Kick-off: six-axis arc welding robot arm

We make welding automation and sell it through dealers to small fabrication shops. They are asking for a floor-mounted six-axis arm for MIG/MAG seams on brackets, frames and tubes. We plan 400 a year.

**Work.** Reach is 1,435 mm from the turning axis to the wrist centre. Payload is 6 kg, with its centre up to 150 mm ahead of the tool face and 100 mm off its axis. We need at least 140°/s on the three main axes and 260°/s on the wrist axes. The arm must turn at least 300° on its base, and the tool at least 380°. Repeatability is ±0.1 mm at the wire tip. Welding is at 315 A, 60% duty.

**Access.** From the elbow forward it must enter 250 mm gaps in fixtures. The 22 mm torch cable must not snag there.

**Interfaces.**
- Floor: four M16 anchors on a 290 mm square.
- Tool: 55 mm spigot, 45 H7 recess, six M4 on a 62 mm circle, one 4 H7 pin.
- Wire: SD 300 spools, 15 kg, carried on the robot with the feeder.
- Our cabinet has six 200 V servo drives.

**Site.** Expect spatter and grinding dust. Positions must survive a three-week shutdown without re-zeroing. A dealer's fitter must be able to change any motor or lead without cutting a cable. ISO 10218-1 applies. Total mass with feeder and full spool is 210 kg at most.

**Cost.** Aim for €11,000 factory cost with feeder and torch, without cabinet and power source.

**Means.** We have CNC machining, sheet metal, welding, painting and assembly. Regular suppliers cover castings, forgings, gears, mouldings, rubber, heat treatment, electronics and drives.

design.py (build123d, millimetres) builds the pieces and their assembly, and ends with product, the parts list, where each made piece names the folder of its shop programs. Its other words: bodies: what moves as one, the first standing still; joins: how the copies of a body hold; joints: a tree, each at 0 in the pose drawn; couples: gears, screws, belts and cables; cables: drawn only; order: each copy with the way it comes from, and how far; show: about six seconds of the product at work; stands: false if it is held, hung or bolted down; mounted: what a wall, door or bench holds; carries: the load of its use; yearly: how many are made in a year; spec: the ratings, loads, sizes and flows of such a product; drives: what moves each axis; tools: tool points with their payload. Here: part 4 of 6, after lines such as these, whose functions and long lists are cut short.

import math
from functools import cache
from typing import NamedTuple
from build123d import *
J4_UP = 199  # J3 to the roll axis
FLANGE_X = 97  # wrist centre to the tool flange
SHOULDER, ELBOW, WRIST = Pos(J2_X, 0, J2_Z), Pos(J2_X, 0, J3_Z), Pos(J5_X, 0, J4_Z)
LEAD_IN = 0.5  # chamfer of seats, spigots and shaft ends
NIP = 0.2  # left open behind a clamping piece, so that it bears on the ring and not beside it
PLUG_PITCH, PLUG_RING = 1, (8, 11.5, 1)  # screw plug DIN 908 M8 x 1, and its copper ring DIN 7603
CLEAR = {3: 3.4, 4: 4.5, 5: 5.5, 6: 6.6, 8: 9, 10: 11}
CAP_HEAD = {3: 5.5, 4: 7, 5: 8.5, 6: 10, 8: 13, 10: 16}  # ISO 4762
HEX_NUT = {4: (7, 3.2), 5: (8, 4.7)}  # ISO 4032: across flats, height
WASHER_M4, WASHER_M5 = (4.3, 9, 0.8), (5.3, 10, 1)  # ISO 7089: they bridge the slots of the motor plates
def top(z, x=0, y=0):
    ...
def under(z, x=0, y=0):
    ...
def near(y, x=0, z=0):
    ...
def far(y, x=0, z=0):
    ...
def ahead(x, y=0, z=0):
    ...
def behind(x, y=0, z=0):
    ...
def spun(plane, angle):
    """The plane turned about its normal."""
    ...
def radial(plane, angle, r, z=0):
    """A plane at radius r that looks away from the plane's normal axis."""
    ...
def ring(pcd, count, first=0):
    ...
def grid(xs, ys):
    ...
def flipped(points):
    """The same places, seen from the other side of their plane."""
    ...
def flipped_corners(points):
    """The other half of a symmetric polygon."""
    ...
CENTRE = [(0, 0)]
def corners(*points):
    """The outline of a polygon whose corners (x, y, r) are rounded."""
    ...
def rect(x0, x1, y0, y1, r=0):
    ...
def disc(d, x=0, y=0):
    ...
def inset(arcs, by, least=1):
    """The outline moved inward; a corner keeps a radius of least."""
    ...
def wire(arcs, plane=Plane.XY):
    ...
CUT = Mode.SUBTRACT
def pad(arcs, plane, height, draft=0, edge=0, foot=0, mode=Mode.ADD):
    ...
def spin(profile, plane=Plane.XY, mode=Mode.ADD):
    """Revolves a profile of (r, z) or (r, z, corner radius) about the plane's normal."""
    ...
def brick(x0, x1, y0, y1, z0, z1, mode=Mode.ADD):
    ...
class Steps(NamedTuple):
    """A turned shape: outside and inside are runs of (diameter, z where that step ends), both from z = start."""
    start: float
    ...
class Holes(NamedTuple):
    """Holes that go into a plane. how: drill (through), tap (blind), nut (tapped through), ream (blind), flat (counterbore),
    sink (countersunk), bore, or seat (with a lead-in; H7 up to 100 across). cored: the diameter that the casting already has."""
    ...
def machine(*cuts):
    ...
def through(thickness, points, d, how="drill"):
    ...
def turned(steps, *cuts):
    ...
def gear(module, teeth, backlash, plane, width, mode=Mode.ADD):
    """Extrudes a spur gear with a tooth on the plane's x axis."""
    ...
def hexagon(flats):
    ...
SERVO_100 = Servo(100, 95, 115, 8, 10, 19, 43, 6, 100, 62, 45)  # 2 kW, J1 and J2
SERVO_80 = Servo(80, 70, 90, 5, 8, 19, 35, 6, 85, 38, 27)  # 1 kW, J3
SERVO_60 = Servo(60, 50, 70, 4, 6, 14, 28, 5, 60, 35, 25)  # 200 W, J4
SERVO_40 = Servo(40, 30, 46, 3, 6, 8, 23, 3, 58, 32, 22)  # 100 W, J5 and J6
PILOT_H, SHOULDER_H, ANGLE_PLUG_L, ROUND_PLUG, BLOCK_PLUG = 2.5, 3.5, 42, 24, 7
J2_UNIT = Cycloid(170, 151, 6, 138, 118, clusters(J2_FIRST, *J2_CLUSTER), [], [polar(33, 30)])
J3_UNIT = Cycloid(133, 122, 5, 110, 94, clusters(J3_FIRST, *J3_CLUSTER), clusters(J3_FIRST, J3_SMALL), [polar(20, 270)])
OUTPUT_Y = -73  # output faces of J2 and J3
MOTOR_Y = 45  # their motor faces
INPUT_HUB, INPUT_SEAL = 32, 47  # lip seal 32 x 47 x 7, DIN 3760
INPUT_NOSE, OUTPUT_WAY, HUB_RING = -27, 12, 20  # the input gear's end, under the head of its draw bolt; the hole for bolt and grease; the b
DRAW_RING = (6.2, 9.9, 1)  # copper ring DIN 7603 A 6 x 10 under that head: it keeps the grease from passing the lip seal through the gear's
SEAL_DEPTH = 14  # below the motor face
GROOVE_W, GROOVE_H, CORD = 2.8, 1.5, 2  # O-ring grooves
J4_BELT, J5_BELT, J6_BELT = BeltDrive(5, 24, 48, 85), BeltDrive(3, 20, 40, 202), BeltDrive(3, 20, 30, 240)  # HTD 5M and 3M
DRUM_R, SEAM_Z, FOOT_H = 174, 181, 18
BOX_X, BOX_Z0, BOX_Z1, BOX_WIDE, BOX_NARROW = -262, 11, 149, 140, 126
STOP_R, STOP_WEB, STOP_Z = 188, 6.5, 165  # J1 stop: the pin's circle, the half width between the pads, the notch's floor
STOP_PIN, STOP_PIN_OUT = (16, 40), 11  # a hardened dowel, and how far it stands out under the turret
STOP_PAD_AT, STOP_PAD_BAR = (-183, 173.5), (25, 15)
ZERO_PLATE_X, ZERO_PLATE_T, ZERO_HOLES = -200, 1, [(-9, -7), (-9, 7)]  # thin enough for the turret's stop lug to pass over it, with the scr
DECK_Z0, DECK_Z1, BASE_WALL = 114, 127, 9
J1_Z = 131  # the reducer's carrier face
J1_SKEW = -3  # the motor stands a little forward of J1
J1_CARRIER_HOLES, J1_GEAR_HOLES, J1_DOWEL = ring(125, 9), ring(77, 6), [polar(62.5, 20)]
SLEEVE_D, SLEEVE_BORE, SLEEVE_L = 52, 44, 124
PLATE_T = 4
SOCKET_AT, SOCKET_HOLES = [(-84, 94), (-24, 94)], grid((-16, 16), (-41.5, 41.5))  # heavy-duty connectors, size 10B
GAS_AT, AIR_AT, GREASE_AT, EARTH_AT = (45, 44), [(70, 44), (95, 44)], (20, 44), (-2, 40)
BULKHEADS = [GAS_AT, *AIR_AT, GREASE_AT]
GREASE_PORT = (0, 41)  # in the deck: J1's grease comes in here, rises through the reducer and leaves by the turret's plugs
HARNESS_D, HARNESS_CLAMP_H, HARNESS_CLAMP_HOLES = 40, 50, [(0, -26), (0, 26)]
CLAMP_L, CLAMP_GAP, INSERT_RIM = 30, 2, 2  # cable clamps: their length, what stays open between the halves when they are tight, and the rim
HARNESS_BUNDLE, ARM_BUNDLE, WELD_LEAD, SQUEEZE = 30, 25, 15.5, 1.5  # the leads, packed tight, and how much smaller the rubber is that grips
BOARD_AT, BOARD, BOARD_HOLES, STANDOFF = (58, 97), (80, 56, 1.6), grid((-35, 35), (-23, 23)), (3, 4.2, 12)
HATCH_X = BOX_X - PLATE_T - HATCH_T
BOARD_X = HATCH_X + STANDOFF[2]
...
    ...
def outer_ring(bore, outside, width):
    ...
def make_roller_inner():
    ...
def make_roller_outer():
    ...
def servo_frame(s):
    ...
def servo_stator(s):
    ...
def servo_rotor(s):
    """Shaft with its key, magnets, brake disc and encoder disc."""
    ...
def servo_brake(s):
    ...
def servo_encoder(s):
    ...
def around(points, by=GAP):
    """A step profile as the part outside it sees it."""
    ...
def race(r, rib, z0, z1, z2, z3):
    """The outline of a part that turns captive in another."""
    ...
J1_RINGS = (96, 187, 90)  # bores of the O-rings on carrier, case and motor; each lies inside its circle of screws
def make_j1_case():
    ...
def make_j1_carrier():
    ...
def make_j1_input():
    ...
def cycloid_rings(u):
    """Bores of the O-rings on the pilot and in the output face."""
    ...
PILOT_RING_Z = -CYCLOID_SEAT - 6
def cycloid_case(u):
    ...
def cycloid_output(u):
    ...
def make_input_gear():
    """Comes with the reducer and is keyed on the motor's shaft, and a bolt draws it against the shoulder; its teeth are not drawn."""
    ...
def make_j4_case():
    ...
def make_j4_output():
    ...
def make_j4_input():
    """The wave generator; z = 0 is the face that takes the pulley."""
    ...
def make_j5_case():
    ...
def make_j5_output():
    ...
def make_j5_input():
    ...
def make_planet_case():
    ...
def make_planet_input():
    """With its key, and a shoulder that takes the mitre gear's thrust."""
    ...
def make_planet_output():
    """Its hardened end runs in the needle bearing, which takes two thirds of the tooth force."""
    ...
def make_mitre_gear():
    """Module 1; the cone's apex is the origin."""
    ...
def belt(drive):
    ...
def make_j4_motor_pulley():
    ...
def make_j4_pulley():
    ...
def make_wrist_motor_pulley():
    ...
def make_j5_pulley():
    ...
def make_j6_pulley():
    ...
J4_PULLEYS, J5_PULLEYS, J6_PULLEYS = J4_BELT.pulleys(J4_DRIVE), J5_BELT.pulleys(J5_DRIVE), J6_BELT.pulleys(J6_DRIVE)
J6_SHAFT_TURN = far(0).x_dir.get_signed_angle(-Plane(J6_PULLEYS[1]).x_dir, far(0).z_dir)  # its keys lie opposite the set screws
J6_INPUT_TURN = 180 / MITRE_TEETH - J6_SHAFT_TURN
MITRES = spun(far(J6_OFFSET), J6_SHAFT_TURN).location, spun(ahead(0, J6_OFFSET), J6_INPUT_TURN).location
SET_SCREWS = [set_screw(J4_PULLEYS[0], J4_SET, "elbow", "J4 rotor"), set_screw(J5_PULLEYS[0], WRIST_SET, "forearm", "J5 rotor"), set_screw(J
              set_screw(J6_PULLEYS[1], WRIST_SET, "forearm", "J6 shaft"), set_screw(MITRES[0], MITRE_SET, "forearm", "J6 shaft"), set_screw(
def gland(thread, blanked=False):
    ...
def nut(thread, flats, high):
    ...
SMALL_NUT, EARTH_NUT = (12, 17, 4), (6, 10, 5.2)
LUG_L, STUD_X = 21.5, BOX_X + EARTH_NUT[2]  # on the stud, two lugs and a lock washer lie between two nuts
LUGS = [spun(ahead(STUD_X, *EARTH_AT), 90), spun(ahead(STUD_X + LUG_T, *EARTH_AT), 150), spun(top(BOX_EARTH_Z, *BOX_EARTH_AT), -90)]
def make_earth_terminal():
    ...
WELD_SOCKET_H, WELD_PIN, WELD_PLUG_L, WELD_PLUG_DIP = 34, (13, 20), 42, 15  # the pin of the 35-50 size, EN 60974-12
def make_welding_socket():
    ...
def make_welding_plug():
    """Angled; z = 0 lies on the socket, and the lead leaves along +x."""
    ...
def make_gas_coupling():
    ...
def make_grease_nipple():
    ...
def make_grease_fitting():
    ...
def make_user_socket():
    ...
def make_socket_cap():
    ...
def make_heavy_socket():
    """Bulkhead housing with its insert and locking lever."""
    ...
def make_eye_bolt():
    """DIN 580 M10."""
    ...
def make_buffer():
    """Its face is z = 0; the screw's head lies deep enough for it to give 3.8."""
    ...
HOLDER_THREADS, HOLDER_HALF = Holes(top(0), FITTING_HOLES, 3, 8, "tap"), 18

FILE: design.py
def make_conduit_holder():
    """Grips the conduit's end; z = 0 lies on the side plate."""
    with BuildPart() as part:
        pad(rect(-HOLDER_HALF, HOLDER_HALF, -27.5, 27.5, 3), Plane.XY, -52, edge=2)
        pad(disc(CONDUIT_D), ahead(-HOLDER_HALF, 0, TBOX_NEAR - CONDUIT_Y), 2 * HOLDER_HALF, mode=CUT)
        machine(HOLDER_THREADS)
    return part.part


def make_conduit_grommet():
    return turned(Steps(-12, [(GROMMET_D + 2 * RUBBER_PRESS, 0), (GROMMET_D + 6, 2)], [(CONDUIT_D, 2)]))


HOSE_IN, HOSE_BITE, HOSE_BARBS, FITTING_L = 25, 0.5, (7, 13, 19), 46  # how far the conduit goes in, how deep each barb bites, and where


def barbs(r, way):
    """Saw teeth that stand out from radius r, with their steep sides away from the mouth."""
    return [point for s in HOSE_BARBS for point in ((r, 4 - s), (r + way * HOSE_BITE, -s), (r, -s))]


def make_snout_fitting():
    """A conduit gland, screwed together on the bench: it pinches the hose's wall between a barbed socket and a barbed nipple, and its cap nut closes a slit insert on the leads."""
    (middle, wide, deep), r, way, grip = SNOUT_GROOVE, SNOUT_BORE / 2 - 0.1, CONDUIT_BORE / 2 - 1, (ARM_BUNDLE - SQUEEZE) / 2
    waist = [(r, -middle - wide / 2), (SNOUT_BORE / 2 - deep, -middle - wide / 2), (SNOUT_BORE / 2 - deep, wide / 2 - middle), (r, wide / 2 - middle)]
    with BuildPart() as part:
        spin([(way, -SNOUT_DEPTH), (r - LEAD_IN, -SNOUT_DEPTH), (r, LEAD_IN - SNOUT_DEPTH), *waist, (r, 0), (CONDUIT_D / 2, 0, 2), *barbs(CONDUIT_D / 2, -1), (CONDUIT_D / 2, -HOSE_IN), (way, -HOSE_IN)])
        spin([(way, -1, 0.4), (CONDUIT_BORE / 2, -1, 0.4), *barbs(CONDUIT_BORE / 2, 1), (CONDUIT_BORE / 2, -SNOUT_DEPTH), (way, -SNOUT_DEPTH)])
        spin([(way, -SNOUT_DEPTH), (17, -SNOUT_DEPTH), (17, -FITTING_L, 2), (grip, -FITTING_L, 1.5), (grip, -SNOUT_DEPTH - 4)])
    return part.part


@cache
def clamp_half(bore):  # a clamp on each side of the slack turn, so that J1 pulls at no plug, and one for the welding lead
    with BuildPart() as part:
        pad(rect(-CLAMP_L / 2, CLAMP_L / 2, -31.5, 31.5, 6), Plane.XY, (HARNESS_CLAMP_H - CLAMP_GAP) / 2)
        pad(disc(bore), ahead(-CLAMP_L / 2, 0, HARNESS_CLAMP_H / 2), CLAMP_L, mode=CUT)
        machine(through(HARNESS_CLAMP_H, HARNESS_CLAMP_HOLES, CLEAR[6]))
    return part.part


def clamp_insert(bore, bundle):
    """It is slit and laid round the bundle; the screws close the halves on it, and it on the leads."""
    grip, seat, half = (bundle - SQUEEZE) / 2, bore / 2 + RUBBER_PRESS, CLAMP_L / 2
    side = [(grip, half + INSERT_RIM, 1.5), (seat + INSERT_RIM, half + INSERT_RIM, 0), (seat + INSERT_RIM, half, 0), (seat, half, 0)]
    with BuildPart() as part:
        spin([*side, *flipped_corners(side)], ahead(0, 0, HARNESS_CLAMP_H / 2))
    return part.part


CLAMP_HALVES = [Pos(), under(HARNESS_CLAMP_H).location]
SLEEVE_BUSH_H = 3


def make_sleeve_bush():  # one in each mouth of the J1 sleeve
    bore, seat, collar = HARNESS_D / 2, SLEEVE_BORE / 2 + 0.05, SLEEVE_D / 2 - 1.2
    with BuildPart() as part:
        spin([(bore, -12, 0.8), (seat, -12, 0.8), (seat, 0), (collar, 0), (collar, SLEEVE_BUSH_H, 1), (bore, SLEEVE_BUSH_H, 3)])
    return part.part


def make_clip_band():
    r, b = CLIP_D / 2 + CLIP_LINER + CLIP_T / 2, CLIP_BEND + CLIP_T / 2  # to the middle of the band: the loop, the upper leg's bend
    zl, zu = r + CLIP_T / 2, 1.5 * CLIP_T + 0.2
    fall = math.asin((zl - zu - b) / (r + b))
    xb = (r + b) * math.cos(fall)
    deg = math.degrees(fall)
    with BuildPart() as band:
        with BuildLine(Plane.XZ) as path:
            Line((CLIP_END, CLIP_T / 2), (0, CLIP_T / 2))
            CenterArc((0, zl), r, -90, -270 - deg)
            CenterArc((xb, zu + b), b, 180 - deg, 90 + deg)
            Line((xb, zu), (CLIP_END, zu))
        with BuildSketch(Plane(origin=(CLIP_END, 0, CLIP_T / 2), x_dir=(0, 1, 0), z_dir=(-1, 0, 0))):
            Rectangle(CLIP_W, CLIP_T)
        sweep(path=path.line)
        with Locations((CLIP_HX, 0)):
            Cylinder(CLIP_HOLE / 2, 10, mode=Mode.SUBTRACT)
        fillet(band.edges().filter_by(Axis.Z).group_by(Axis.X)[-1], 0.4 * CLIP_W)  # the legs' rounded ends
    return band.part


def make_clip_liner():
    r = CLIP_D / 2 + CLIP_LINER  # the band's inside
    zl = r + CLIP_T
    with BuildPart() as liner:
        with BuildSketch(Plane.YZ) as channel:  # a channel that grips the band's edges
            with Locations((0, (CLIP_T + CLIP_LINER - 0.8) / 2)):
                Rectangle(CLIP_WIDE, CLIP_T + CLIP_LINER + 0.8)
            with Locations((0, CLIP_T / 2)):
                Rectangle(CLIP_W + 0.1, CLIP_T + 0.1, mode=Mode.SUBTRACT)
            with Locations((0, -0.5)):
                Rectangle(CLIP_W - 4, 1.2, mode=Mode.SUBTRACT)
        extrude(amount=CLIP_RUN)
        revolve(channel.sketch, axis=Axis((0, 0, zl), (0, 1, 0)), revolution_arc=CLIP_ARC)
        split(bisect_by=Plane.XY)  # the screw presses the lips flat on the face below
    return liner.part


def make_slot_grommet():  # it is slit, and lines the mouth of the slot in the J4 shaft
    with BuildPart() as part:
        pad(inset(WAY, -RUBBER_PRESS), top(-1.5), 12)
        pad(inset(WAY, 1.2), top(-1.5), 12, mode=CUT)
    return part.part


def make_lead_connector():
    """A socket with its plug in it; the collar lies on z = 0, and two ears snap in under the shelf."""
    x, y, foot = COUPLING[0] / 2, COUPLING[1] / 2, -PLUG_BRACKET_T - COUPLING_H
    with BuildPart() as part:
        pad(rect(-x, x, -y, y, 1), top(foot), COUPLING_H - foot)
        pad(rect(2 - x, x - 2, -y - 1.2, y + 1.2, 0.5), Plane.XY, 1.5)
        brick(-2, 2, -y - 1.5, -y, 4, COUPLING_H - 2)  # the plug's latch
        for s in (-1, 1):
            pad(corners((s * x, -PLUG_BRACKET_T), (s * (x + 0.6), -PLUG_BRACKET_T), (s * x, -PLUG_BRACKET_T - 4)), near(2), 4)
            brick(*sorted((s * (x - 0.8), s * (x - 1.8))), -y, y, foot + 2, 0, CUT)
    return part.part


def make_hole_plug():
    return turned(Steps(-5, [(15.2, -SIDE_T), (14, 0), (18, 2)], [(0, 1), (8, 2)]))


def make_screw_bush():
    rim = BUSH_COLLAR + BUSH_CUP_H
    return turned(Steps(-BUSH_SEAT - BUSH_IN, [(BUSH_D - 0.1, 0), (BUSH_CUP - 0.2, rim)], [(4.2, BUSH_COLLAR), (CAP_HEAD[4] + 0.3, rim)], 0.1))


def make_wire_guide():
    """Its tube reaches into the case, so that the live wire touches neither bracket nor case."""
    with BuildPart() as part:
        spin(Steps(-BRACKET_T - 57, [(9, -BRACKET_T), (12, 0), (30, 6), (16, 12)], [(3, 12)]).profile())
    return part.part


# ---------------------------------------------------------------- spool and its braked hub, from the case's back along +z
LID_Y = CASE_Y + CASE_DEPTH - CASE_LAP
SPOOL_Z0, SPINDLE_END = SPOOL_Y - CASE_Y, CASE_DEPTH - CASE_LAP + CASE_LID_DEPTH - CASE_T
SPINDLE_RACE, SPINDLE_THREAD = race(10, 16, 10, 45, 80, SPOOL_Z0 + SPOOL_W + HUB_NUT_H), Holes(top(SPINDLE_END), CENTRE, 8, 14, "tap")
HUB_NUT_THREAD = {"d": 48, "pitch": 3, "from": [0, 0, SPOOL_Z0 + SPOOL_W], "to": [0, 0, SPOOL_Z0 + SPOOL_W + HUB_NUT_H]}


def make_spindle():
    with BuildPart() as part:
        spin([(0, CASE_T), (46, CASE_T), (46, 6), (10, 6), *SPINDLE_RACE[1:-1], (10, SPINDLE_END), (0, SPINDLE_END)])
        machine(Holes(top(6), flipped(HUB_HOLES), CLEAR[6], 4), SPINDLE_THREAD)
    return part.part


def make_spool_hub():
    end = SPOOL_Z0 + SPOOL_W
    with BuildPart() as part:
        spin([*around(SPINDLE_RACE, 0.02), (24, end + HUB_NUT_H), (24, end), (SPOOL_BORE / 2 - 0.25, end), (SPOOL_BORE / 2 - 0.25, SPOOL_Z0), (30, SPOOL_Z0), (30, 10)])
        pad([(22, 0, 5), (*SPOOL_PIN_AT, 8)], top(10), SPOOL_Z0 - 10)
        pad(disc(SPOOL_PIN_HOLE - 0.5, *SPOOL_PIN_AT), top(SPOOL_Z0), 14, edge=1.5)  # drive pin
    return part.part


def make_hub_nut():
    with BuildPart() as part:
        pad(hexagon(64), top(SPOOL_Z0 + SPOOL_W), HUB_NUT_H)
        machine(Holes(top(SPINDLE_END), CENTRE, 48, 30))
    return part.part


def make_spool():
    r, wound, end = SPOOL_D / 2, SPOOL_D / 2 - 8, SPOOL_Z0 + SPOOL_W
    with BuildPart() as part:
        spin([(SPOOL_BORE / 2, SPOOL_Z0), (r, SPOOL_Z0), (r, SPOOL_Z0 + 4), (wound, SPOOL_Z0 + 4), (wound, end - 4), (r, end - 4), (r, end), (SPOOL_BORE / 2, end)])
        machine(Holes(under(SPOOL_Z0), [SPOOL_PIN_AT], SPOOL_PIN_HOLE, 20))
    return part.part


def make_lid_knob():
    with BuildPart() as part:
        spin([(0, -12), (4, -12), (4, 0), (10, 0), (10, 9), (20, 12), (20, 22, 4), (0, 22)])
        machine(Holes(top(23), ring(46, 7), 12, 13))
    return part.part


# ---------------------------------------------------------------- four-roll wire feeder, about the middle of the wire's way
FEED_MODULE, FEED_ROLL_TEETH, FEED_DRIVE_TEETH = 1, 36, 39
ROLL_X, ROLL_Z, FEED_DRIVE_Z, POST_X = 36, 18, -28.5, 73
FEEDER_HALF, FEEDER_Z0, FEEDER_Z1, FEEDER_FRONT, FEEDER_BACK = 97, -79, 70, 24, 104
FEEDER_BASE = SHELF_Z + SHELF_T - FEEDER_AT[2]
FEED_PLATE_Y, FEED_MOTOR_AT, OUTLET_X = 16, (62, 6), 126
ROLL_AT, FEEDER_PEGS = grid((-ROLL_X, ROLL_X), (-ROLL_Z, ROLL_Z)), grid((-55, 45), (-10, 80))
WELD_SOCKET_THREAD = Holes(far(FEEDER_BACK, *WELD_SOCKET_AT), CENTRE, 20, 8, "nut")
WELD_PLUG = spun(WELD_SOCKET_THREAD.plane.offset(WELD_SOCKET_H), 180 - WELD_PLUG_DIP)
FEEDER_SOCKET, FEEDER_GAS, FEEDER_PORT_H = (80, -42), (80, -18), 10  # the control lead's socket and the gas fitting in its back


def meshing(turn, teeth, other, angle):
    """The turn of a gear that meshes, in the direction angle, with one that is turned by turn."""
    return angle + 180 + ((angle - turn) * teeth / 360 - 0.5) * 360 / other


def roll_turn(x, z):
    lower = meshing(0, FEED_DRIVE_TEETH, FEED_ROLL_TEETH, math.degrees(math.atan2(-ROLL_Z - FEED_DRIVE_Z, x)))
    return lower if z < 0 else meshing(lower, FEED_ROLL_TEETH, FEED_ROLL_TEETH, 90)


def slotted_head(x, y, z, d):
    pad(disc(d, x, z), near(y), 3, edge=0.8)
    brick(x - d, x + d, y - 3.5, y - 2, z - 1, z + 1, CUT)


def crossed_head(x, y, z, d):
    pad(disc(d, x, z), near(y), 3, edge=0.8)
    for wide, high in ((0.3 * d, 0.07 * d), (0.07 * d, 0.3 * d)):
        brick(x - wide, x + wide, y - 3.5, y - 1, z - high, z + high, CUT)


def make_feeder_base():
    """The insulating block under the feeder."""
    with BuildPart() as part:
        pad(rect(-71, 91, -55, 118, 3), top(FEEDER_BASE), FEEDER_BLOCK)
        for x, y in FEEDER_HOLES:
            pad(rect(x - 6, x + 6, y - 12, y + 12, 5), top(FEEDER_BASE + FEEDER_FOOT), 10, mode=CUT)
        machine(Holes(top(FEEDER_BASE + FEEDER_BLOCK), FEEDER_PEGS, 10, 8, "flat"), Holes(top(FEEDER_BASE + FEEDER_FOOT), FEEDER_HOLES, CLEAR[5], FEEDER_FOOT), Holes(under(FEEDER_BASE), [(x - FEEDER_AT[0], y) for x, y in SHELF_HOLES], 16, 9, "flat"))
    return part.part


def make_feeder_housing():
    face = rect(-FEEDER_HALF, FEEDER_HALF, FEEDER_Z0, FEEDER_Z1, 3)
    with BuildPart() as part:
        pad(face, near(FEEDER_BACK), FEEDER_BACK - FEEDER_FRONT + 4, foot=2)
        pad(inset(face, 6), near(FEEDER_FRONT), 5, mode=CUT)
        pad(inset(face, 3), near(FEEDER_BACK - 2), FEEDER_BACK - FEEDER_FRONT - 5, mode=CUT)
        pad(rect(-FEEDER_HALF, 117, -34, 100, 4), top(FEEDER_Z0), FEEDER_BASE + FEEDER_BLOCK - FEEDER_Z0)
        for x, y in FEEDER_PEGS:
            pad(disc(10, x, y), top(FEEDER_BASE + FEEDER_BLOCK), -8)
        for x, y in grid((-84, 104), (-22, 88)):
            pad(hexagon(14), top(FEEDER_BASE + FEEDER_BLOCK, x, y), -6.5)
        for x, z in grid((-87, 87), (-64, 54)):
            crossed_head(x, FEEDER_FRONT, z, 6)
        pad(disc(28), ahead(FEEDER_HALF, 64, -45), 11, edge=1.5)  # gas valve
        pad(rect(46, 82, FEEDER_Z0, -22), ahead(FEEDER_HALF - 3), 8)  # its bracket
        pad(rect(FEEDER_FRONT - 4, FEEDER_BACK - 2, -38, 57, 6), ahead(-FEEDER_HALF), -2)  # the motor's flange
        pad(disc(83, *FEED_MOTOR_AT), ahead(-FEEDER_HALF - 3), 8, mode=CUT)
        pad(disc(30), WELD_SOCKET_THREAD.plane, -WELD_SOCKET_THREAD.depth)
        pad(disc(18), far(FEEDER_BACK, *FEEDER_SOCKET), FEEDER_PORT_H, edge=1)
        pad(hexagon(12), far(FEEDER_BACK, *FEEDER_GAS), FEEDER_PORT_H)
        machine(Holes(near(FEEDER_FRONT), [(0, FEED_DRIVE_Z)], 12, 4), WELD_SOCKET_THREAD)
    return part.part


def make_feeder_motor():
    """A 24 V DC motor with tachometer and worm gearbox."""
    with BuildPart() as part:
        spin([(0, -185), (37, -185, 3), (37, -156), (39.5, -155), (39.5, -151), (41.5, -150), (41.5, 4 - FEEDER_HALF), (33, 4 - FEEDER_HALF), (33, -30), (0, -30)], ahead(0, *FEED_MOTOR_AT))
        pad(rect(-36, 34, FEED_DRIVE_Z - 34, 30, 14), near(FEEDER_FRONT + 3), -58)
        spin([(0, 0), (5 + GAP, 0), *around(race(5, 9, 0, 8, 16, 24))[1:], (0, 24)], far(FEEDER_FRONT + 3, 0, FEED_DRIVE_Z), mode=CUT)
    return part.part


def make_feed_plate():
    """The drive plate with its posts, axles and torch outlet."""
    side = [(65, -72, 2), (69, -33, 2), (82, -22, 2), (82, 26, 2), (62, 26, 2), (62, 44, 2)]
    with BuildPart() as part:
        pad(corners(*side, *[(-x, z, r) for x, z, r in side[::-1]]), near(FEEDER_FRONT), FEEDER_FRONT - FEED_PLATE_Y)
        rim = [(69, -73, 1), (69, -33), (64, -33), (64, -60), (55, -69), (28, -69), (26, -67)]
        pad(corners(*rim, *[(-x, *rest) for x, *rest in rim[::-1]]), near(FEEDER_FRONT), FEEDER_FRONT - FEED_PLATE_Y + 3)
        for x in (-POST_X, POST_X):
            pad(rect(x - 9, x + 9, -20, 25, 2), near(FEED_PLATE_Y), FEED_PLATE_Y + 10)
            pad(disc(4, x), top(25), 12)
            for s in (-1, 1):  # the fork of the tension rod
                brick(*sorted((x + s * 2.5, x + s * 9)), -10, 10, 22, 32)
            crossed_head(x, -10, 0, 11)
        for x, z in ROLL_AT:
            pad(disc(10, x, z), near(FEED_PLATE_Y), FEED_PLATE_Y + 12)
            slotted_head(x, -12, z, 15 if z < 0 else 13)
        for x, z in ((-7.5, 39), (7.5, 39), (-55, -35), (55, -35)):
            pad(disc(8, x, z), near(FEED_PLATE_Y), FEED_PLATE_Y + 14, edge=1.5)
        pad(hexagon(29), spun(ahead(POST_X + 8, 0, -5), 30), 36)
        spin(Steps(POST_X + 44, [(34, OUTLET_X)]).profile(), ahead(0, 0, -5))
        pad(disc(5.5, 0, -19), ahead(OUTLET_X), 6, edge=2)
        pad(disc(12), behind(-POST_X - 8), 15, edge=1)
        machine(Holes(near(FEED_PLATE_Y), [(0, FEED_DRIVE_Z)], 12, 8), Holes(ahead(OUTLET_X), CENTRE, 2, 2 * OUTLET_X))
    return part.part


def make_feed_arms():
    """Both pressure arms with their tension knobs, the middle wire guide and the guard."""
    with BuildPart() as part:
        for s in (-1, 1):
            pad(corners((s * 0.5, 46, 2), (s * 82, 46, 2), (s * 82, 37, 1), (s * 63, 37, 3), (s * 51, 13, 8), (s * 36, 2, 10), (s * 21, 13, 8), (s * 0.5, 34, 2)), near(-7), 5)
            brick(*sorted((s * 12, s * 82)), -7, FEED_PLATE_Y, 38, 46)
            spin([(0, 37), (8.5, 37), (8.5, 64), (12, 65), (12, 94, 3), (4, 94), (4, 96), (0, 96)], top(0, s * POST_X))
            pad(disc(27, s * ROLL_X, -ROLL_Z), near(-7), 5, edge=1)
        guard = corners((-60, -61, 2), (-49, -61), (-49, -54), (-30, -54), (-30, -61), (30, -61), (30, -54), (49, -54), (49, -61), (60, -61, 2), (60, -21, 2), (56, -21), (50, -37, 8), (22, -39), (17, -14, 6), (-17, -14, 6), (-22, -39), (-50, -37, 8), (-56, -21), (-60, -21, 2))
        pad(guard, near(-7), 4)
        brick(-29, 29, -7, FEED_PLATE_Y, -60, -52)
        pad(rect(-16, 16, -3.5, 5, 1), near(5), 16)
        pad(disc(8), near(FEED_PLATE_Y), FEED_PLATE_Y)
        pad(rect(-8, 8, -6, 7, 1), near(-7), 5)
        slotted_head(0, -12, 0, 9)
        for x in (-ROLL_X, 0, ROLL_X):
            pad(rect(x - 3, x + 3, -42, 0 if x == 0 else -28), near(-7), 3)
        for s in (-1, 1):
            pad(corners((s * 10, 1), (s * 14, -1), (s * 27, 12), (s * 23, 15)), near(-7), 3)
        machine(Holes(near(-13), ROLL_AT, 10, 7), Holes(near(-13), [(-7.5, 39), (7.5, 39), (-55, -35), (55, -35)], 8, 7), Holes(near(-13), [(0, FEED_DRIVE_Z)], 11, 7), Holes(ahead(20), CENTRE, 2, 40))
    return part.part


@cache
def feed_roll(groove):
    with BuildPart() as part:
        gear(FEED_MODULE, FEED_ROLL_TEETH, 0.06, top(-FEED_PLATE_Y + 0.2), 8)
        spin([(0, -8), (14, -8), (14, -6), (17.8, -6), *[(17.8, -0.7), (17.3, 0), (17.8, 0.7)] * groove, (17.8, 6), (14, 6.8), (0, 6.8)])
        machine(Holes(top(7), CENTRE, 10 + GAP, 24))
    return part.part


def make_feed_gear():
    with BuildPart() as part:
        gear(FEED_MODULE, FEED_DRIVE_TEETH, 0.06, top(-FEED_PLATE_Y + 0.2), 8)
        spin([(0, 14.5), (7.5, 14.5), (7.5, 11.5), (5, 11.5), *[(r, -FEEDER_FRONT - 3 - z) for r, z in race(5, 9, 0, 8, 16, 23)[1:]], (0, -FEEDER_FRONT - 26)])
        brick(-8, 8, -1, 1, 13, 15, CUT)
    return part.part


# ---------------------------------------------------------------- torch, along +z from the wrist centre; +y is up
NECK_X, NECK_R, NECK_BEND, NECK_ANGLE, NECK_START = 303, 10, 80, 35, 262
NECK_END = Pos(0, -NECK_BEND, NECK_X) * Rot(NECK_ANGLE, 0, 0) * Pos(0, NECK_BEND, 0)
NOZZLE_Z0, NOZZLE_Z1, CABLE_STUB_X = 80, 172, 126

def make_torch_mount():
    """The collision sensor, with the clamp that takes the neck."""
    end = ADAPTER_X + ADAPTER_L
    with BuildPart() as part:
        spin([(ADAPTER_SPIGOT / 2, MOUNT_X), (42, MOUNT_X), (42, MOUNT_X + 2), (40, MOUNT_X + 2), (40, end), (42, end), (42, 152), (42.5, 153), (42.5, 165), (41.5, 166), (42.5, 167), (42.5, 173, 3), (38, 181), (33, 187), (33, 189), (35.5, 189.5), (35.5, 191.5),
              (32, 192), (32, 196), (29.5, 197), (29.5, 213), (30.5, 214), (29, 217), (23, 225), (21, 226), (21, 236), (22, 236.5), (22, 240), (18, 241), (18, 254), (17, 254.5), (18, 255), (18, NECK_START - 1), (17, NECK_START), (4, NECK_START), (4, CABLE_STUB_X), (13, CABLE_STUB_X), (13, end + 0.5), (ADAPTER_SPIGOT / 2, end + 0.5)])
        for angle in MOUNT_ANGLES:
            pad(rect(-8, 8, -2.5, 2.5), radial(Plane.XY, angle + 30, 39, MOUNT_SCREW_X + 0.5), 2.9)
            machine(Holes(radial(Plane.XY, angle, MOUNT_FLAT + 3, MOUNT_SCREW_X), CENTRE, 11, 3, "flat"), Holes(radial(Plane.XY, angle, MOUNT_FLAT, MOUNT_SCREW_X), CENTRE, CLEAR[4], 4))
        spin([(40, end - 5), (43, end - 5), (43, end - 3.5), (40, end - 3.5)], mode=CUT)
        machine(Holes(under(end + 0.5), flipped(MOUNT_PIN_AT), MOUNT_PIN[0], MOUNT_PIN[1] / 2 - 0.5, "ream"))
        machine(*[Holes(radial(Plane.XY, angle, 18.5, NECK_START - 3.5), CENTRE, 4, 3, "flat") for angle in MOUNT_ANGLES])  # for a hook spanner on the neck's nut
        brick(-20, -6, -21.5, -3, 227, 252)
        for z in (232, 245):
            pad(hexagon(8), Plane((-20, -12, z), (0, 0, 1), (-1, 0, 0)), 4)
    return part.part


def make_torch_neck():
    with BuildPart() as part:
        spin([(4, NECK_START), (12, NECK_START), (12, NECK_START + 7), (NECK_R, NECK_START + 8), (NECK_R, NECK_X - 7), (NECK_R - 0.6, NECK_X - 6), (NECK_R, NECK_X - 5), (NECK_R, NECK_X), (4, NECK_X)])
        add(Solid.revolve(Face(wire(disc(2 * NECK_R), top(NECK_X)), [wire(disc(8), top(NECK_X))]), NECK_ANGLE, Axis((0, -NECK_BEND, NECK_X), (1, 0, 0))))
        spin([(4, 0), (NECK_R, 0), (NECK_R, 6), (NECK_R - 0.6, 7), (NECK_R, 8), (NECK_R, 43), (11.5, 44), (11.5, 58), (10.5, 59), (12, 60), (12, 68), (10.5, 69), (11.5, 70), (11.5, NOZZLE_Z0), (7, NOZZLE_Z0), (7, 135), (4, 135)], Plane(NECK_END))
        machine(*[Holes(radial(Plane(NECK_END), a, 7.5, 126), CENTRE, 2, 5) for a in range(0, 360, 90)])  # gas diffuser
        machine(Holes(radial(Plane.XY, 120, NECK_R + 0.5, NECK_START + 14), CENTRE, 4, 2, "flat"))  # index hole
        for angle in (0, 180):  # spanner flats on the nozzle's holder
            pad(rect(-5, 5, -8, 8), radial(Plane(NECK_END), angle, 10.2, 59), 3, mode=CUT)
    return part.part


def make_nozzle():
    with BuildPart() as part:
        spin([(7, NOZZLE_Z0), (10.5, NOZZLE_Z0), (11, NOZZLE_Z0 + 1), (11, NOZZLE_Z0 + 45), (9, NOZZLE_Z1), (7.5, NOZZLE_Z1), (9, NOZZLE_Z0 + 45), (9, NOZZLE_Z0 + 25), (7, NOZZLE_Z0 + 25)])
    return part.part


def make_contact_tip():
    return turned(Steps(130, [(8, NOZZLE_Z1 - 4), (6, NOZZLE_Z1 + 4)], [(1.4, NOZZLE_Z1 + 4)], 0.3))


# ================================================================ assembly
# All screws, set screws too, are fitted with medium-strength thread locker; those of the reducers are of class 12.9.
# The cases of J2 and J3 are centred within 0.03 on a mandrel in the motor's pilot, and that of J4 by its shaft and bearing, before their screws are tightened.
SCREW_SETS = [
    J1_CARRIER_SCREWS, PLATE_SCREWS, SOCKET_SCREWS, EARTH_SCREW, HATCH_SCREWS, BOARD_SCREWS, NEAR_PAD_SCREWS, FAR_PAD_SCREWS, ZERO_SCREWS,
    J1_CASE_SCREWS, J1_MOTOR_SCREWS, J1_GEAR_SCREWS, J1_END_SCREW, J1_PLUGS, J2_CASE_SCREWS, J2_MOTOR_SCREWS, J2_PLUGS, *BUFFER_SCREWS,
    BOX_EARTH_SCREW, LID_SCREWS, SIDE_SCREWS, FITTING_SCREWS, BRACKET_SCREWS, HUB_SCREWS, J2_HUB_SCREWS, J3_HUB_SCREWS, J3_SMALL_SCREWS, CLAMP_SCREWS,
    J3_CASE_SCREWS, J3_MOTOR_SCREWS, J3_PLUGS, PIN_BOSS_PLUG, NOSE_PLUG, J4_CASE_SCREWS, J4_OUTPUT_SCREWS, J4_PULLEY_SCREWS, J4_MOTOR_SCREWS, J4_PLATE_SCREWS,
    REAR_SCREWS, GUIDE_SCREWS, COVER_SCREWS, SNOUT_SCREW, SHELF_SCREWS, LEG_SCREWS, FEEDER_SCREWS,
    ROOT_SCREWS, J5_CASE_SCREWS, J5_PULLEY_SCREWS, SEAT_SCREWS, J5_MOTOR_SCREWS, J6_MOTOR_SCREWS, J5_PLATE_SCREWS, J6_PLATE_SCREWS, NEAR_COVER_SCREWS, FAR_COVER_SCREWS, POCKET_SCREWS,
    J5_OUTPUT_SCREWS, PLANET_SCREWS, CAP_SCREWS, BEARING_PLUG, GEAR_PLUG, J6_GEAR_SCREWS, TOOL_SCREWS, *MOUNT_SCREWS, *SET_SCREWS,
    HARNESS_SCREWS, TURRET_CLAMP_SCREWS, J2_DRAW_BOLT, J3_DRAW_BOLT, HUB_PLUGS, *EAR_SCREWS, MITRE_PLUG,
    SHELF_CLAMP_SCREWS, PLUG_BRACKET_SCREWS, DRUM_SCREW, *CLIP_SCREWS,
]


def at(plane, link=Pos()):
    return link * plane.location


def screws_of(size):
    return [place * screw(size) for screws in SCREW_SETS if screws.size == size for place in screws.places()]


def under_heads(size, *sets):
    """A washer or a sealing ring under the head of each screw."""
    return [place * Pos(0, 0, -size[2]) * tube(*size, 0.1) for screws in sets for place in screws.places()]


def nut_on(screws):
    """The nut of a single screw, behind what it grips."""
    flats, high = HEX_NUT[screws.d]
    return screws.places()[0] * Pos(0, 0, -screws.grip - high) * nut(screws.d, flats, high)


def clocking(plane, point):
    """The place of a diamond pin, with its lands square to the line from the spigot at the plane's origin."""
    return Plane(plane.location * Pos(point) * Rot(0, 0, math.degrees(math.atan2(point[1], point[0]))))


def on_shaft(pulley_place, motor):
    """The place of a rotor whose key lies in its pulley's keyway."""
    return Plane(motor.origin, Plane(pulley_place).x_dir, motor.z_dir)


J1_PINION_TURN = 180 + J1_SKEW
LARGE_MOTORS, WRIST_MOTORS = [at(J1_MOTOR), at(J2_MOTOR)], [at(J5_MOTOR, WRIST), at(J6_MOTOR, WRIST)]
CYCLOIDS = [(J2_UNIT, SHOULDER), (J3_UNIT, ELBOW)]
DOWEL_L, ROOT_DOWEL_L = 20, 14  # the diamond pins are captive between the points of their two holes; the root dowel is 1 short of either floor
J1_SEAL, J2_SEAL, J4_SEAL, END_CAP = (SLEEVE_D - 2, 65, 8), (INPUT_HUB, INPUT_SEAL, 7), (*J4_BEARING[:2], 12), (PLANET_D, 7)
SHAFT_BEARING_Y = SEAT_Y0 + 0.5, PLATE_Y + SEAT_FLANGE - SHAFT_BEARING[2]
J6_SHAFT_PLACE = at(spun(far(0), J6_SHAFT_TURN), WRIST)
FEEDER, TORCH = ELBOW * Pos(FEEDER_AT), at(ahead(0), WRIST)

if __name__ == "__main__":
    heavy_socket, eye_bolt, stop_pad, buffer, input_gear, coupling = make_heavy_socket(), make_eye_bolt(), make_stop_pad(), make_buffer(), make_input_gear(), make_gas_coupling()
    wrist_plate, wrist_pulley, screw_bush, earth_terminal = make_wrist_motor_plate(), make_wrist_motor_pulley(), make_screw_bush(), make_earth_terminal()
    sleeve_bush, j2_hub_plate, j3_hub_plate, shaft_key = make_sleeve_bush(), make_j2_hub_plate(), make_j3_hub_plate(), make_shaft_key()
    clip_band, clip_liner, lead_connector, gear_spring = make_clip_band(), make_clip_liner(), make_lead_connector(), make_gear_spring()
    assembly = Compound(children=[
        Pos() * make_base(),  # Base-1
        at(ahead(BOX_X - PLATE_T)) * make_connector_plate(),  # Connector plate-1
        *[at(behind(BOX_X - PLATE_T, y, z)) * heavy_socket for y, z in SOCKET_AT],  # Cabinet connector
        *[at(behind(BOX_X - PLATE_T, y, z)) * coupling for y, z in (GAS_AT, *AIR_AT)],  # Gas coupling
        at(behind(BOX_X - PLATE_T, *GREASE_AT)) * make_grease_nipple(),  # Grease nipple-1
        at(under(DECK_Z0, *GREASE_PORT)) * make_grease_fitting(),  # Grease fitting-1
        *[at(ahead(BOX_X, y, z)) * nut(*SMALL_NUT) for y, z in BULKHEADS],  # Small panel nut
        *[at(ahead(x, *EARTH_AT)) * nut(*EARTH_NUT) for x in (BOX_X, STUD_X + 2 * LUG_T + LOCK_WASHER[2])],  # Earth nut
        *[at(lug) * earth_terminal for lug in LUGS],  # Earth terminal
        *[at(lug.offset(LUG_T)) * tube(*LOCK_WASHER, 0.1) for lug in LUGS[1:]],  # Lock washer
        at(ahead(HATCH_X, *BOARD_AT)) * make_battery_hatch(),  # Battery hatch-1
        *[at(ahead(HATCH_X, *BOARD_AT)) * Pos(p) * tube(*STANDOFF, 0.1) for p in BOARD_HOLES],  # Standoff
        at(ahead(BOARD_X, *BOARD_AT)) * make_battery_board(),  # Battery board-1
        at(near(-STOP_WEB, *STOP_PAD_AT)) * stop_pad,  # Stop pad-1
        at(far(STOP_WEB, *STOP_PAD_AT)) * stop_pad,  # Stop pad-2
        Pos(ZERO_PLATE_X, 0, SEAM_Z) * make_zero_plate(),  # Zero plate-1
        Pos(0, 0, SLEEVE_Z) * make_j1_sleeve(),  # J1 sleeve-1
        *[at(mouth) * sleeve_bush for mouth in (under(SLEEVE_Z + SLEEVE.start), top(SLEEVE_Z + SLEEVE_L))],  # Sleeve bush
        *[at(HARNESS_CLAMP) * half * clamp_half(HARNESS_D) for half in CLAMP_HALVES],  # Harness clamp
        at(HARNESS_CLAMP) * clamp_insert(HARNESS_D, HARNESS_BUNDLE),  # Harness clamp insert-1
        Pos(0, 0, J1_Z) * make_j1_carrier(),  # J1 reducer carrier-1
        Pos(0, 0, J1_Z) * make_j1_case(),  # J1 reducer case-1
        at(spun(top(J1_Z), J1_SKEW)) * make_j1_input(),  # J1 reducer input-1
        at(clocking(top(J1_Z - DOWEL_L / 2), *J1_DOWEL)) * diamond_pin(8, DOWEL_L),  # Dowel-1
        Pos(0, 0, J1_Z + GROOVE_H / 2) * o_ring(J1_RINGS[0]),  # J1 carrier O-ring-1
        Pos(0, 0, TURRET_Z - GROOVE_H / 2) * o_ring(J1_RINGS[1]),  # J1 case O-ring-1

        Pos() * make_turret(),  # Turret-1
        Pos(STOP_R, 0, TURRET_Z - STOP_PIN_OUT) * tube(0, *STOP_PIN),  # Stop pin-1
        at(under(GEAR_ROOM_Z + J1_SEAL[2])) * lip_seal(*J1_SEAL),  # J1 seal-1
        Pos(*J1_MOTOR_AT, J1_MOTOR_Z - PILOT_H - GROOVE_H / 2) * o_ring(J1_RINGS[2]),  # J1 motor O-ring-1
        *[place * Pos(0, 0, -PLUG_RING[2]) * tube(*PLUG_RING, 0.1) for plugs in (J1_PLUGS, J2_PLUGS, J3_PLUGS, HUB_PLUGS) for place in plugs.places()],  # Sealing ring
        at(spun(top(J1_GEAR_Z), J1_SKEW)) * make_j1_gear(),  # J1 gear-1
        at(spun(top(J1_PINION_Z, *J1_MOTOR_AT), J1_PINION_TURN)) * make_j1_pinion(),  # J1 pinion-1
        at(under(J1_PINION_Z, *J1_MOTOR_AT)) * tube(CLEAR[6], 24, J1_END_SCREW.grip - J1_PINION_PROUD),  # End washer-1
        *[place * servo_frame(SERVO_100) for place in LARGE_MOTORS],  # Large motor frame
        *[place * servo_stator(SERVO_100) for place in LARGE_MOTORS],  # Large motor stator
        *[place * servo_brake(SERVO_100) for place in LARGE_MOTORS],  # Large motor brake
        *[place * servo_encoder(SERVO_100) for place in LARGE_MOTORS],  # Large motor encoder
        at(spun(under(J1_MOTOR_Z, *J1_MOTOR_AT), -J1_PINION_TURN)) * servo_rotor(SERVO_100),  # Large motor rotor-1
        at(J2_MOTOR) * servo_rotor(SERVO_100),  # Large motor rotor-2
        at(J2_OUTPUT) * cycloid_case(J2_UNIT),  # J2 reducer case-1
        at(J2_OUTPUT) * cycloid_output(J2_UNIT),  # J2 reducer output-1
        at(spun(J2_OUTPUT, -90)) * input_gear,  # J2 reducer input-1
        at(J2_OUTPUT.offset(PILOT_RING_Z)) * o_ring(cycloid_rings(J2_UNIT)[0]),  # J2 case O-ring-1
        at(J2_OUTPUT.offset(-GROOVE_H / 2)) * o_ring(cycloid_rings(J2_UNIT)[1]),  # J2 output O-ring-1
        *[at(near(MOTOR_Y - SEAL_DEPTH + J2_SEAL[2]), joint) * lip_seal(*J2_SEAL) for unit, joint in CYCLOIDS],  # Input seal
        *under_heads(DRAW_RING, J2_DRAW_BOLT, J3_DRAW_BOLT),  # Small sealing ring
        *[at(near(OUTPUT_Y + GROOVE_H / 2), joint) * o_ring(HUB_RING) for unit, joint in CYCLOIDS],  # Hub O-ring
        at(clocking(far(OUTPUT_Y - DOWEL_L / 2), *flipped(J2_UNIT.dowel)), SHOULDER) * diamond_pin(8, DOWEL_L),  # Dowel-2
        at(clocking(far(OUTPUT_Y - DOWEL_L / 2), *flipped(J3_UNIT.dowel)), ELBOW) * diamond_pin(8, DOWEL_L),  # Dowel-3
        *[at(buffer_face(*stop)) * buffer for stop in BUFFER_AT],  # Buffer
        at(near(TBOX_NEAR)) * make_side_plate(),  # Side plate-1
        at(near(TBOX_NEAR, *FITTING_AT)) * make_conduit_holder(),  # Conduit holder-1
        at(ahead(TBOX_FRONT + 6, *GROMMET_AT)) * make_conduit_grommet(),  # Conduit grommet-1
        at(near(TBOX_NEAR - SIDE_T, *SIDE_PLUG_AT)) * make_hole_plug(),  # Hole plug-1
        Pos(0, 0, LID_Z) * make_box_lid(),  # Box lid-1
        *[at(TURRET_CLAMP) * half * clamp_half(CONDUIT_BORE) for half in CLAMP_HALVES],  # Turret clamp
        at(TURRET_CLAMP) * clamp_insert(CONDUIT_BORE, ARM_BUNDLE),  # Turret clamp insert-1
        *[at(spun(far(UPRIGHT_FAR, x, z), 30)) * gland(32) for x, z in MOTOR_GLANDS],  # Split gland
        *[at(far(BEAM_W, x, z), ELBOW) * gland(20) for x, z in ELBOW_GLANDS],  # Large gland
        *[Pos(x, y, LID_Z + LID_T) * gland(12, True) for x, y in LID_GLANDS],  # Blanked gland
        *[at(spun(plane, 62)) * eye_bolt for plane in (top(EYE_Z, *EYE_AT), top(FAR_EYE_Z, *FAR_EYE_AT))],  # Eye bolt
        Pos() * make_spool_bracket(),  # Spool bracket-1

        at(near(CASE_Y + CASE_DEPTH, SPOOL_X, SPOOL_Z)) * make_spool_case(),  # Spool case-1
        at(far(LID_Y, SPOOL_X, SPOOL_Z)) * make_spool_lid(),  # Spool lid-1
        at(SPOOL_AXIS) * make_spindle(),  # Spool spindle-1
        at(SPOOL_AXIS) * make_spool_hub(),  # Spool hub-1
        at(SPOOL_AXIS) * make_hub_nut(),  # Spool nut-1
        at(SPOOL_AXIS) * make_spool(),  # Wire spool-1
        at(SPOOL_AXIS.offset(SPINDLE_END + CASE_T + 0.1)) * make_lid_knob(),  # Lid knob-1
        Pos(*GUIDE_AT, BRACKET_TOP) * make_wire_guide(),  # Wire guide-1

        SHOULDER * make_lower_arm(),  # Lower arm-1
        *[at(seat, SHOULDER) * j2_hub_plate for seat in J2_HUB_SEATS],  # J2 hub plate
        *[at(seat, SHOULDER) * j3_hub_plate for seat in J3_HUB_SEATS],  # J3 hub plate
        at(near(CLAMP_Y, 0, CLAMP_Z), SHOULDER) * make_conduit_clamp(),  # Conduit bridge-1

        ELBOW * make_elbow_housing(),  # Elbow housing-1
        at(J3_OUTPUT, ELBOW) * cycloid_case(J3_UNIT),  # J3 reducer case-1
        at(J3_OUTPUT, ELBOW) * cycloid_output(J3_UNIT),  # J3 reducer output-1
        at(J3_OUTPUT, ELBOW) * input_gear,  # J3 reducer input-1
        at(J3_OUTPUT.offset(PILOT_RING_Z), ELBOW) * o_ring(cycloid_rings(J3_UNIT)[0]),  # J3 case O-ring-1
        at(J3_OUTPUT.offset(-GROOVE_H / 2), ELBOW) * o_ring(cycloid_rings(J3_UNIT)[1]),  # J3 output O-ring-1
        at(J3_MOTOR, ELBOW) * servo_frame(SERVO_80),  # J3 motor frame-1
        at(J3_MOTOR, ELBOW) * servo_stator(SERVO_80),  # J3 motor stator-1
        at(J3_MOTOR, ELBOW) * servo_brake(SERVO_80),  # J3 motor brake-1
        at(J3_MOTOR, ELBOW) * servo_encoder(SERVO_80),  # J3 motor encoder-1
        at(J3_MOTOR, ELBOW) * servo_rotor(SERVO_80),  # J3 motor rotor-1
        at(J4_AXIS, ELBOW) * make_j4_case(),  # J4 reducer case-1
        at(J4_AXIS, ELBOW) * make_j4_output(),  # J4 reducer output-1
        at(J4_INPUT, ELBOW) * make_j4_input(),  # J4 reducer input-1
        at(J4_MOTOR, ELBOW) * servo_frame(SERVO_60),  # J4 motor frame-1
        at(J4_MOTOR, ELBOW) * servo_stator(SERVO_60),  # J4 motor stator-1
        at(J4_MOTOR, ELBOW) * servo_brake(SERVO_60),  # J4 motor brake-1
        at(J4_MOTOR, ELBOW) * servo_encoder(SERVO_60),  # J4 motor encoder-1
        at(on_shaft(J4_PULLEYS[0], J4_MOTOR), ELBOW) * servo_rotor(SERVO_60),  # J4 motor rotor-1
        at(J4_MOTOR, ELBOW) * make_j4_motor_plate(),  # J4 motor plate-1
        *under_heads(WASHER_M5, J4_PLATE_SCREWS),  # Washer M5
        ELBOW * J4_PULLEYS[0] * make_j4_motor_pulley(),  # J4 motor pulley-1
        ELBOW * J4_PULLEYS[1] * make_j4_pulley(),  # J4 pulley-1
        at(J4_DRIVE, ELBOW) * belt(J4_BELT),  # J4 belt-1
        at(J4_AXIS.offset(J4_OUTPUT_X), ELBOW) * make_j4_shaft(),  # J4 shaft-1
        at(J4_AXIS, ELBOW) * make_cable_drum(),  # Cable drum-1
        at(J4_AXIS.offset(WASHER_X), ELBOW) * make_drum_washer(),  # Drum washer-1
        at(J4_AXIS.offset(J4_BEARING_X), ELBOW) * make_slot_grommet(),  # Slot grommet-1
        ELBOW * make_plug_bracket(),  # Plug bracket-1
        nut_on(DRUM_SCREW),  # Nut M4-1
        nut_on(CLIP_SCREWS[0]),  # Nut M5-1
        *[at(clip, ELBOW) * clip_band for clip in CLIPS],  # P-clip band
        *[at(clip, ELBOW) * clip_liner for clip in CLIPS],  # P-clip liner
        *[at(top(PLUG_SHELF_Z, x, y), ELBOW) * lead_connector for x, y in COUPLINGS.values()],  # Lead connector
        at(J4_AXIS.offset(J4_BEARING_X), ELBOW) * inner_ring(*J4_BEARING),  # J4 bearing inner ring-1
        at(J4_AXIS.offset(J4_BEARING_X), ELBOW) * outer_ring(*J4_BEARING),  # J4 bearing outer ring-1
        at(behind(NOSE_X, 0, J4_UP), ELBOW) * lip_seal(*J4_SEAL),  # J4 seal-1
        at(ahead(REAR_X - REAR_T), ELBOW) * make_rear_plate(),  # Rear plate-1
        at(J4_AXIS.offset(REAR_X - REAR_T), ELBOW) * make_guide_tube(),  # Guide tube-1
        ELBOW * make_elbow_cover(),  # Elbow cover-1
        at(SNOUT, ELBOW) * make_snout_fitting(),  # Conduit fitting-1
        at(behind(USER_X, USER_Y, USER_Z[0]), ELBOW) * make_user_socket(),  # User socket-1
        at(behind(USER_X, USER_Y, USER_Z[0]), ELBOW) * make_socket_cap(),  # Socket cap-1
        at(behind(USER_X, USER_Y, USER_Z[1]), ELBOW) * coupling,  # Gas coupling-4
        at(behind(USER_X, USER_Y, USER_Z[2]), ELBOW) * coupling,  # Gas coupling-5
        at(top(SHELF_PAD_Z), ELBOW) * make_shelf_spacer(),  # Shelf spacer-1
        at(top(SHELF_Z), ELBOW) * make_shelf(),  # Shelf-1
        at(behind(LEG_X), ELBOW) * make_shelf_leg(),  # Shelf leg-1
        FEEDER * make_feeder_base(),  # Feeder base-1
        FEEDER * make_feeder_housing(),  # Feeder housing-1
        at(WELD_SOCKET_THREAD.plane, FEEDER) * make_welding_socket(),  # Welding socket-1
        at(WELD_PLUG, FEEDER) * make_welding_plug(),  # Welding plug-1
        *[at(SHELF_CLAMP, ELBOW) * half * clamp_half(CONDUIT_BORE) for half in CLAMP_HALVES],  # Shelf clamp
        at(SHELF_CLAMP, ELBOW) * clamp_insert(CONDUIT_BORE, WELD_LEAD),  # Shelf clamp insert-1
        FEEDER * make_feeder_motor(),  # Feeder motor-1
        FEEDER * make_feed_plate(),  # Feed plate-1
        FEEDER * make_feed_arms(),  # Pressure arms-1
        at(near(0, 0, FEED_DRIVE_Z), FEEDER) * make_feed_gear(),  # Feed gear-1
        *[at(spun(near(0, x, z), roll_turn(x, z)), FEEDER) * feed_roll(True) for x, z in ROLL_AT if z < 0],  # Feed roll
        *[at(spun(near(0, x, z), roll_turn(x, z)), FEEDER) * feed_roll(False) for x, z in ROLL_AT if z > 0],  # Pressure roll

        WRIST * make_forearm(),  # Forearm-1
        *[at(ahead(FORE_ROOT + ROOT_WALL, y, z), WRIST) * tube(*ROOT_WASHER, 0.1) for y, z in ROOT_HOLES],  # Root washer
        at(ahead(FORE_ROOT - ROOT_DOWEL_L / 2, *ROOT_DOWEL[0]), WRIST) * tube(0, 5, ROOT_DOWEL_L),  # Root dowel-1
        at(near(-RIM_Y), WRIST) * make_near_cover(),  # Near belt cover-1
        at(far(RIM_Y), WRIST) * make_far_cover(),  # Far belt cover-1
        at(ahead(POCKET_X + POCKET_WALL), WRIST) * make_pocket_cover(),  # Pocket cover-1
        *[place * servo_frame(SERVO_40) for place in WRIST_MOTORS],  # Wrist motor frame
        *[place * servo_stator(SERVO_40) for place in WRIST_MOTORS],  # Wrist motor stator
        *[place * servo_brake(SERVO_40) for place in WRIST_MOTORS],  # Wrist motor brake
        *[place * servo_encoder(SERVO_40) for place in WRIST_MOTORS],  # Wrist motor encoder
        at(on_shaft(J5_PULLEYS[0], J5_MOTOR), WRIST) * servo_rotor(SERVO_40),  # Wrist motor rotor-1
        at(on_shaft(J6_PULLEYS[0], J6_MOTOR), WRIST) * servo_rotor(SERVO_40),  # Wrist motor rotor-2
        at(J5_MOTOR, WRIST) * wrist_plate,  # Wrist motor plate-1
        at(near(PLATE_Y + MOTOR_PLATE_T, J6_MOTOR_X, WRIST_MOTOR_Z), WRIST) * wrist_plate,  # Wrist motor plate-2
        *under_heads(WASHER_M4, J5_PLATE_SCREWS, J6_PLATE_SCREWS),  # Washer M4
        *[WRIST * places[0] * wrist_pulley for places in (J5_PULLEYS, J6_PULLEYS)],  # Wrist motor pulley
        WRIST * J5_PULLEYS[1] * make_j5_pulley(),  # J5 pulley-1
        WRIST * J6_PULLEYS[1] * make_j6_pulley(),  # J6 pulley-1
        at(J5_DRIVE, WRIST) * belt(J5_BELT),  # J5 belt-1
        at(J6_DRIVE, WRIST) * belt(J6_BELT),  # J6 belt-1
        at(near(J5_FACE_Y), WRIST) * make_j5_case(),  # J5 reducer case-1
        at(near(J5_FACE_Y), WRIST) * make_j5_output(),  # J5 reducer output-1
        at(J5_INPUT, WRIST) * make_j5_input(),  # J5 reducer input-1
        at(far(0), WRIST) * make_bearing_seat(),  # Bearing seat-1
        J6_SHAFT_PLACE * make_j6_shaft(),  # J6 shaft-1
        *[at(keyway.plane, J6_SHAFT_PLACE) * shaft_key for keyway in J6_SHAFT_KEYWAYS],  # Shaft key
        *[at(far(y), WRIST) * inner_ring(*SHAFT_BEARING) for y in SHAFT_BEARING_Y],  # Shaft bearing inner ring
        *[at(far(y), WRIST) * outer_ring(*SHAFT_BEARING) for y in SHAFT_BEARING_Y],  # Shaft bearing outer ring
        at(far(SEAT_Y0), WRIST) * inner_ring(*SUPPORT),  # J5 bearing inner ring-1
        at(far(SEAT_Y0), WRIST) * outer_ring(*SUPPORT),  # J5 bearing outer ring-1
        *[WRIST * place * make_mitre_gear() for place in MITRES],  # Mitre gear

        WRIST * make_wrist_body(),  # Wrist body-1
        at(ahead(END_CAP_X, J6_OFFSET), WRIST) * tube(0, END_CAP[0] + RUBBER_PRESS, END_CAP[1]),  # End cap-1
        at(ahead(PLANET_X, J6_OFFSET), WRIST) * make_planet_case(),  # J6 gearbox case-1
        at(spun(ahead(PLANET_X, J6_OFFSET), J6_INPUT_TURN), WRIST) * make_planet_input(),  # J6 gearbox input-1
        at(spun(ahead(PLANET_X, J6_OFFSET), J6_PINION_TURN), WRIST) * make_planet_output(),  # J6 gearbox output-1
        at(spun(ahead(J6_PINION_X, J6_OFFSET), J6_PINION_TURN), WRIST) * make_j6_pinion(),  # J6 pinion-1
        at(ahead(PLANET_X - PLANET_PIN[1] / 2, J6_OFFSET), WRIST) * Pos(PLANET_PIN_AT[0]) * tube(0, *PLANET_PIN),  # Gearbox pin-1
        at(ahead(NEEDLES_X, J6_OFFSET), WRIST) * tube(*NEEDLES),  # Needle bearing-1
        at(ahead(BUSH_X), WRIST) * make_wrist_bush(),  # Wrist bush-1
        at(ahead(WALL_X - BORE_SEAL[2]), WRIST) * lip_seal(*BORE_SEAL),  # J6 bore seal-1
        at(ahead(J6_GEAR_X), WRIST) * make_j6_gear(),  # J6 gear-1
        at(spun(ahead(SPLIT_X), SPLIT_TURN), WRIST) * make_j6_split_gear(),  # J6 split gear-1
        *[at(spun(ahead(J6_GEAR_X), angle + SPLIT_TURN / 2), WRIST) * at(near(SPRING_L / 2, SPRING_R)) * gear_spring for angle in SPRING_PLACES],  # Gear spring
        at(ahead(J6_GEAR_X + SNAP_Z), WRIST) * make_snap_ring(),  # Snap ring-1
        at(ahead(J6_BEARING_X), WRIST) * make_roller_inner(),  # J6 bearing inner ring-1
        at(ahead(J6_BEARING_X), WRIST) * make_roller_outer(),  # J6 bearing outer ring-1
        at(ahead(CAP_X), WRIST) * make_wrist_cap(),  # Wrist cap-1
        at(ahead(CAP_X + NIP - GROOVE_H / 2), WRIST) * o_ring(J6_BEARING[1]),  # Wrist cap O-ring-1
        at(behind(CAP_X + CAP_T), WRIST) * lip_seal(*J6_SEAL),  # J6 seal-1
        at(ahead(FLANGE_X), WRIST) * make_flange(),  # Tool flange-1
        at(ahead(FLANGE_X - TOOL_PIN_IN, *TOOL_PIN_AT[0]), WRIST) * tube(0, *TOOL_PIN),  # Tool pin-1
        at(ahead(FLANGE_X), WRIST) * make_insulator(),  # Insulating disc-1
        at(ahead(ADAPTER_X), WRIST) * make_torch_adapter(),  # Torch adapter-1
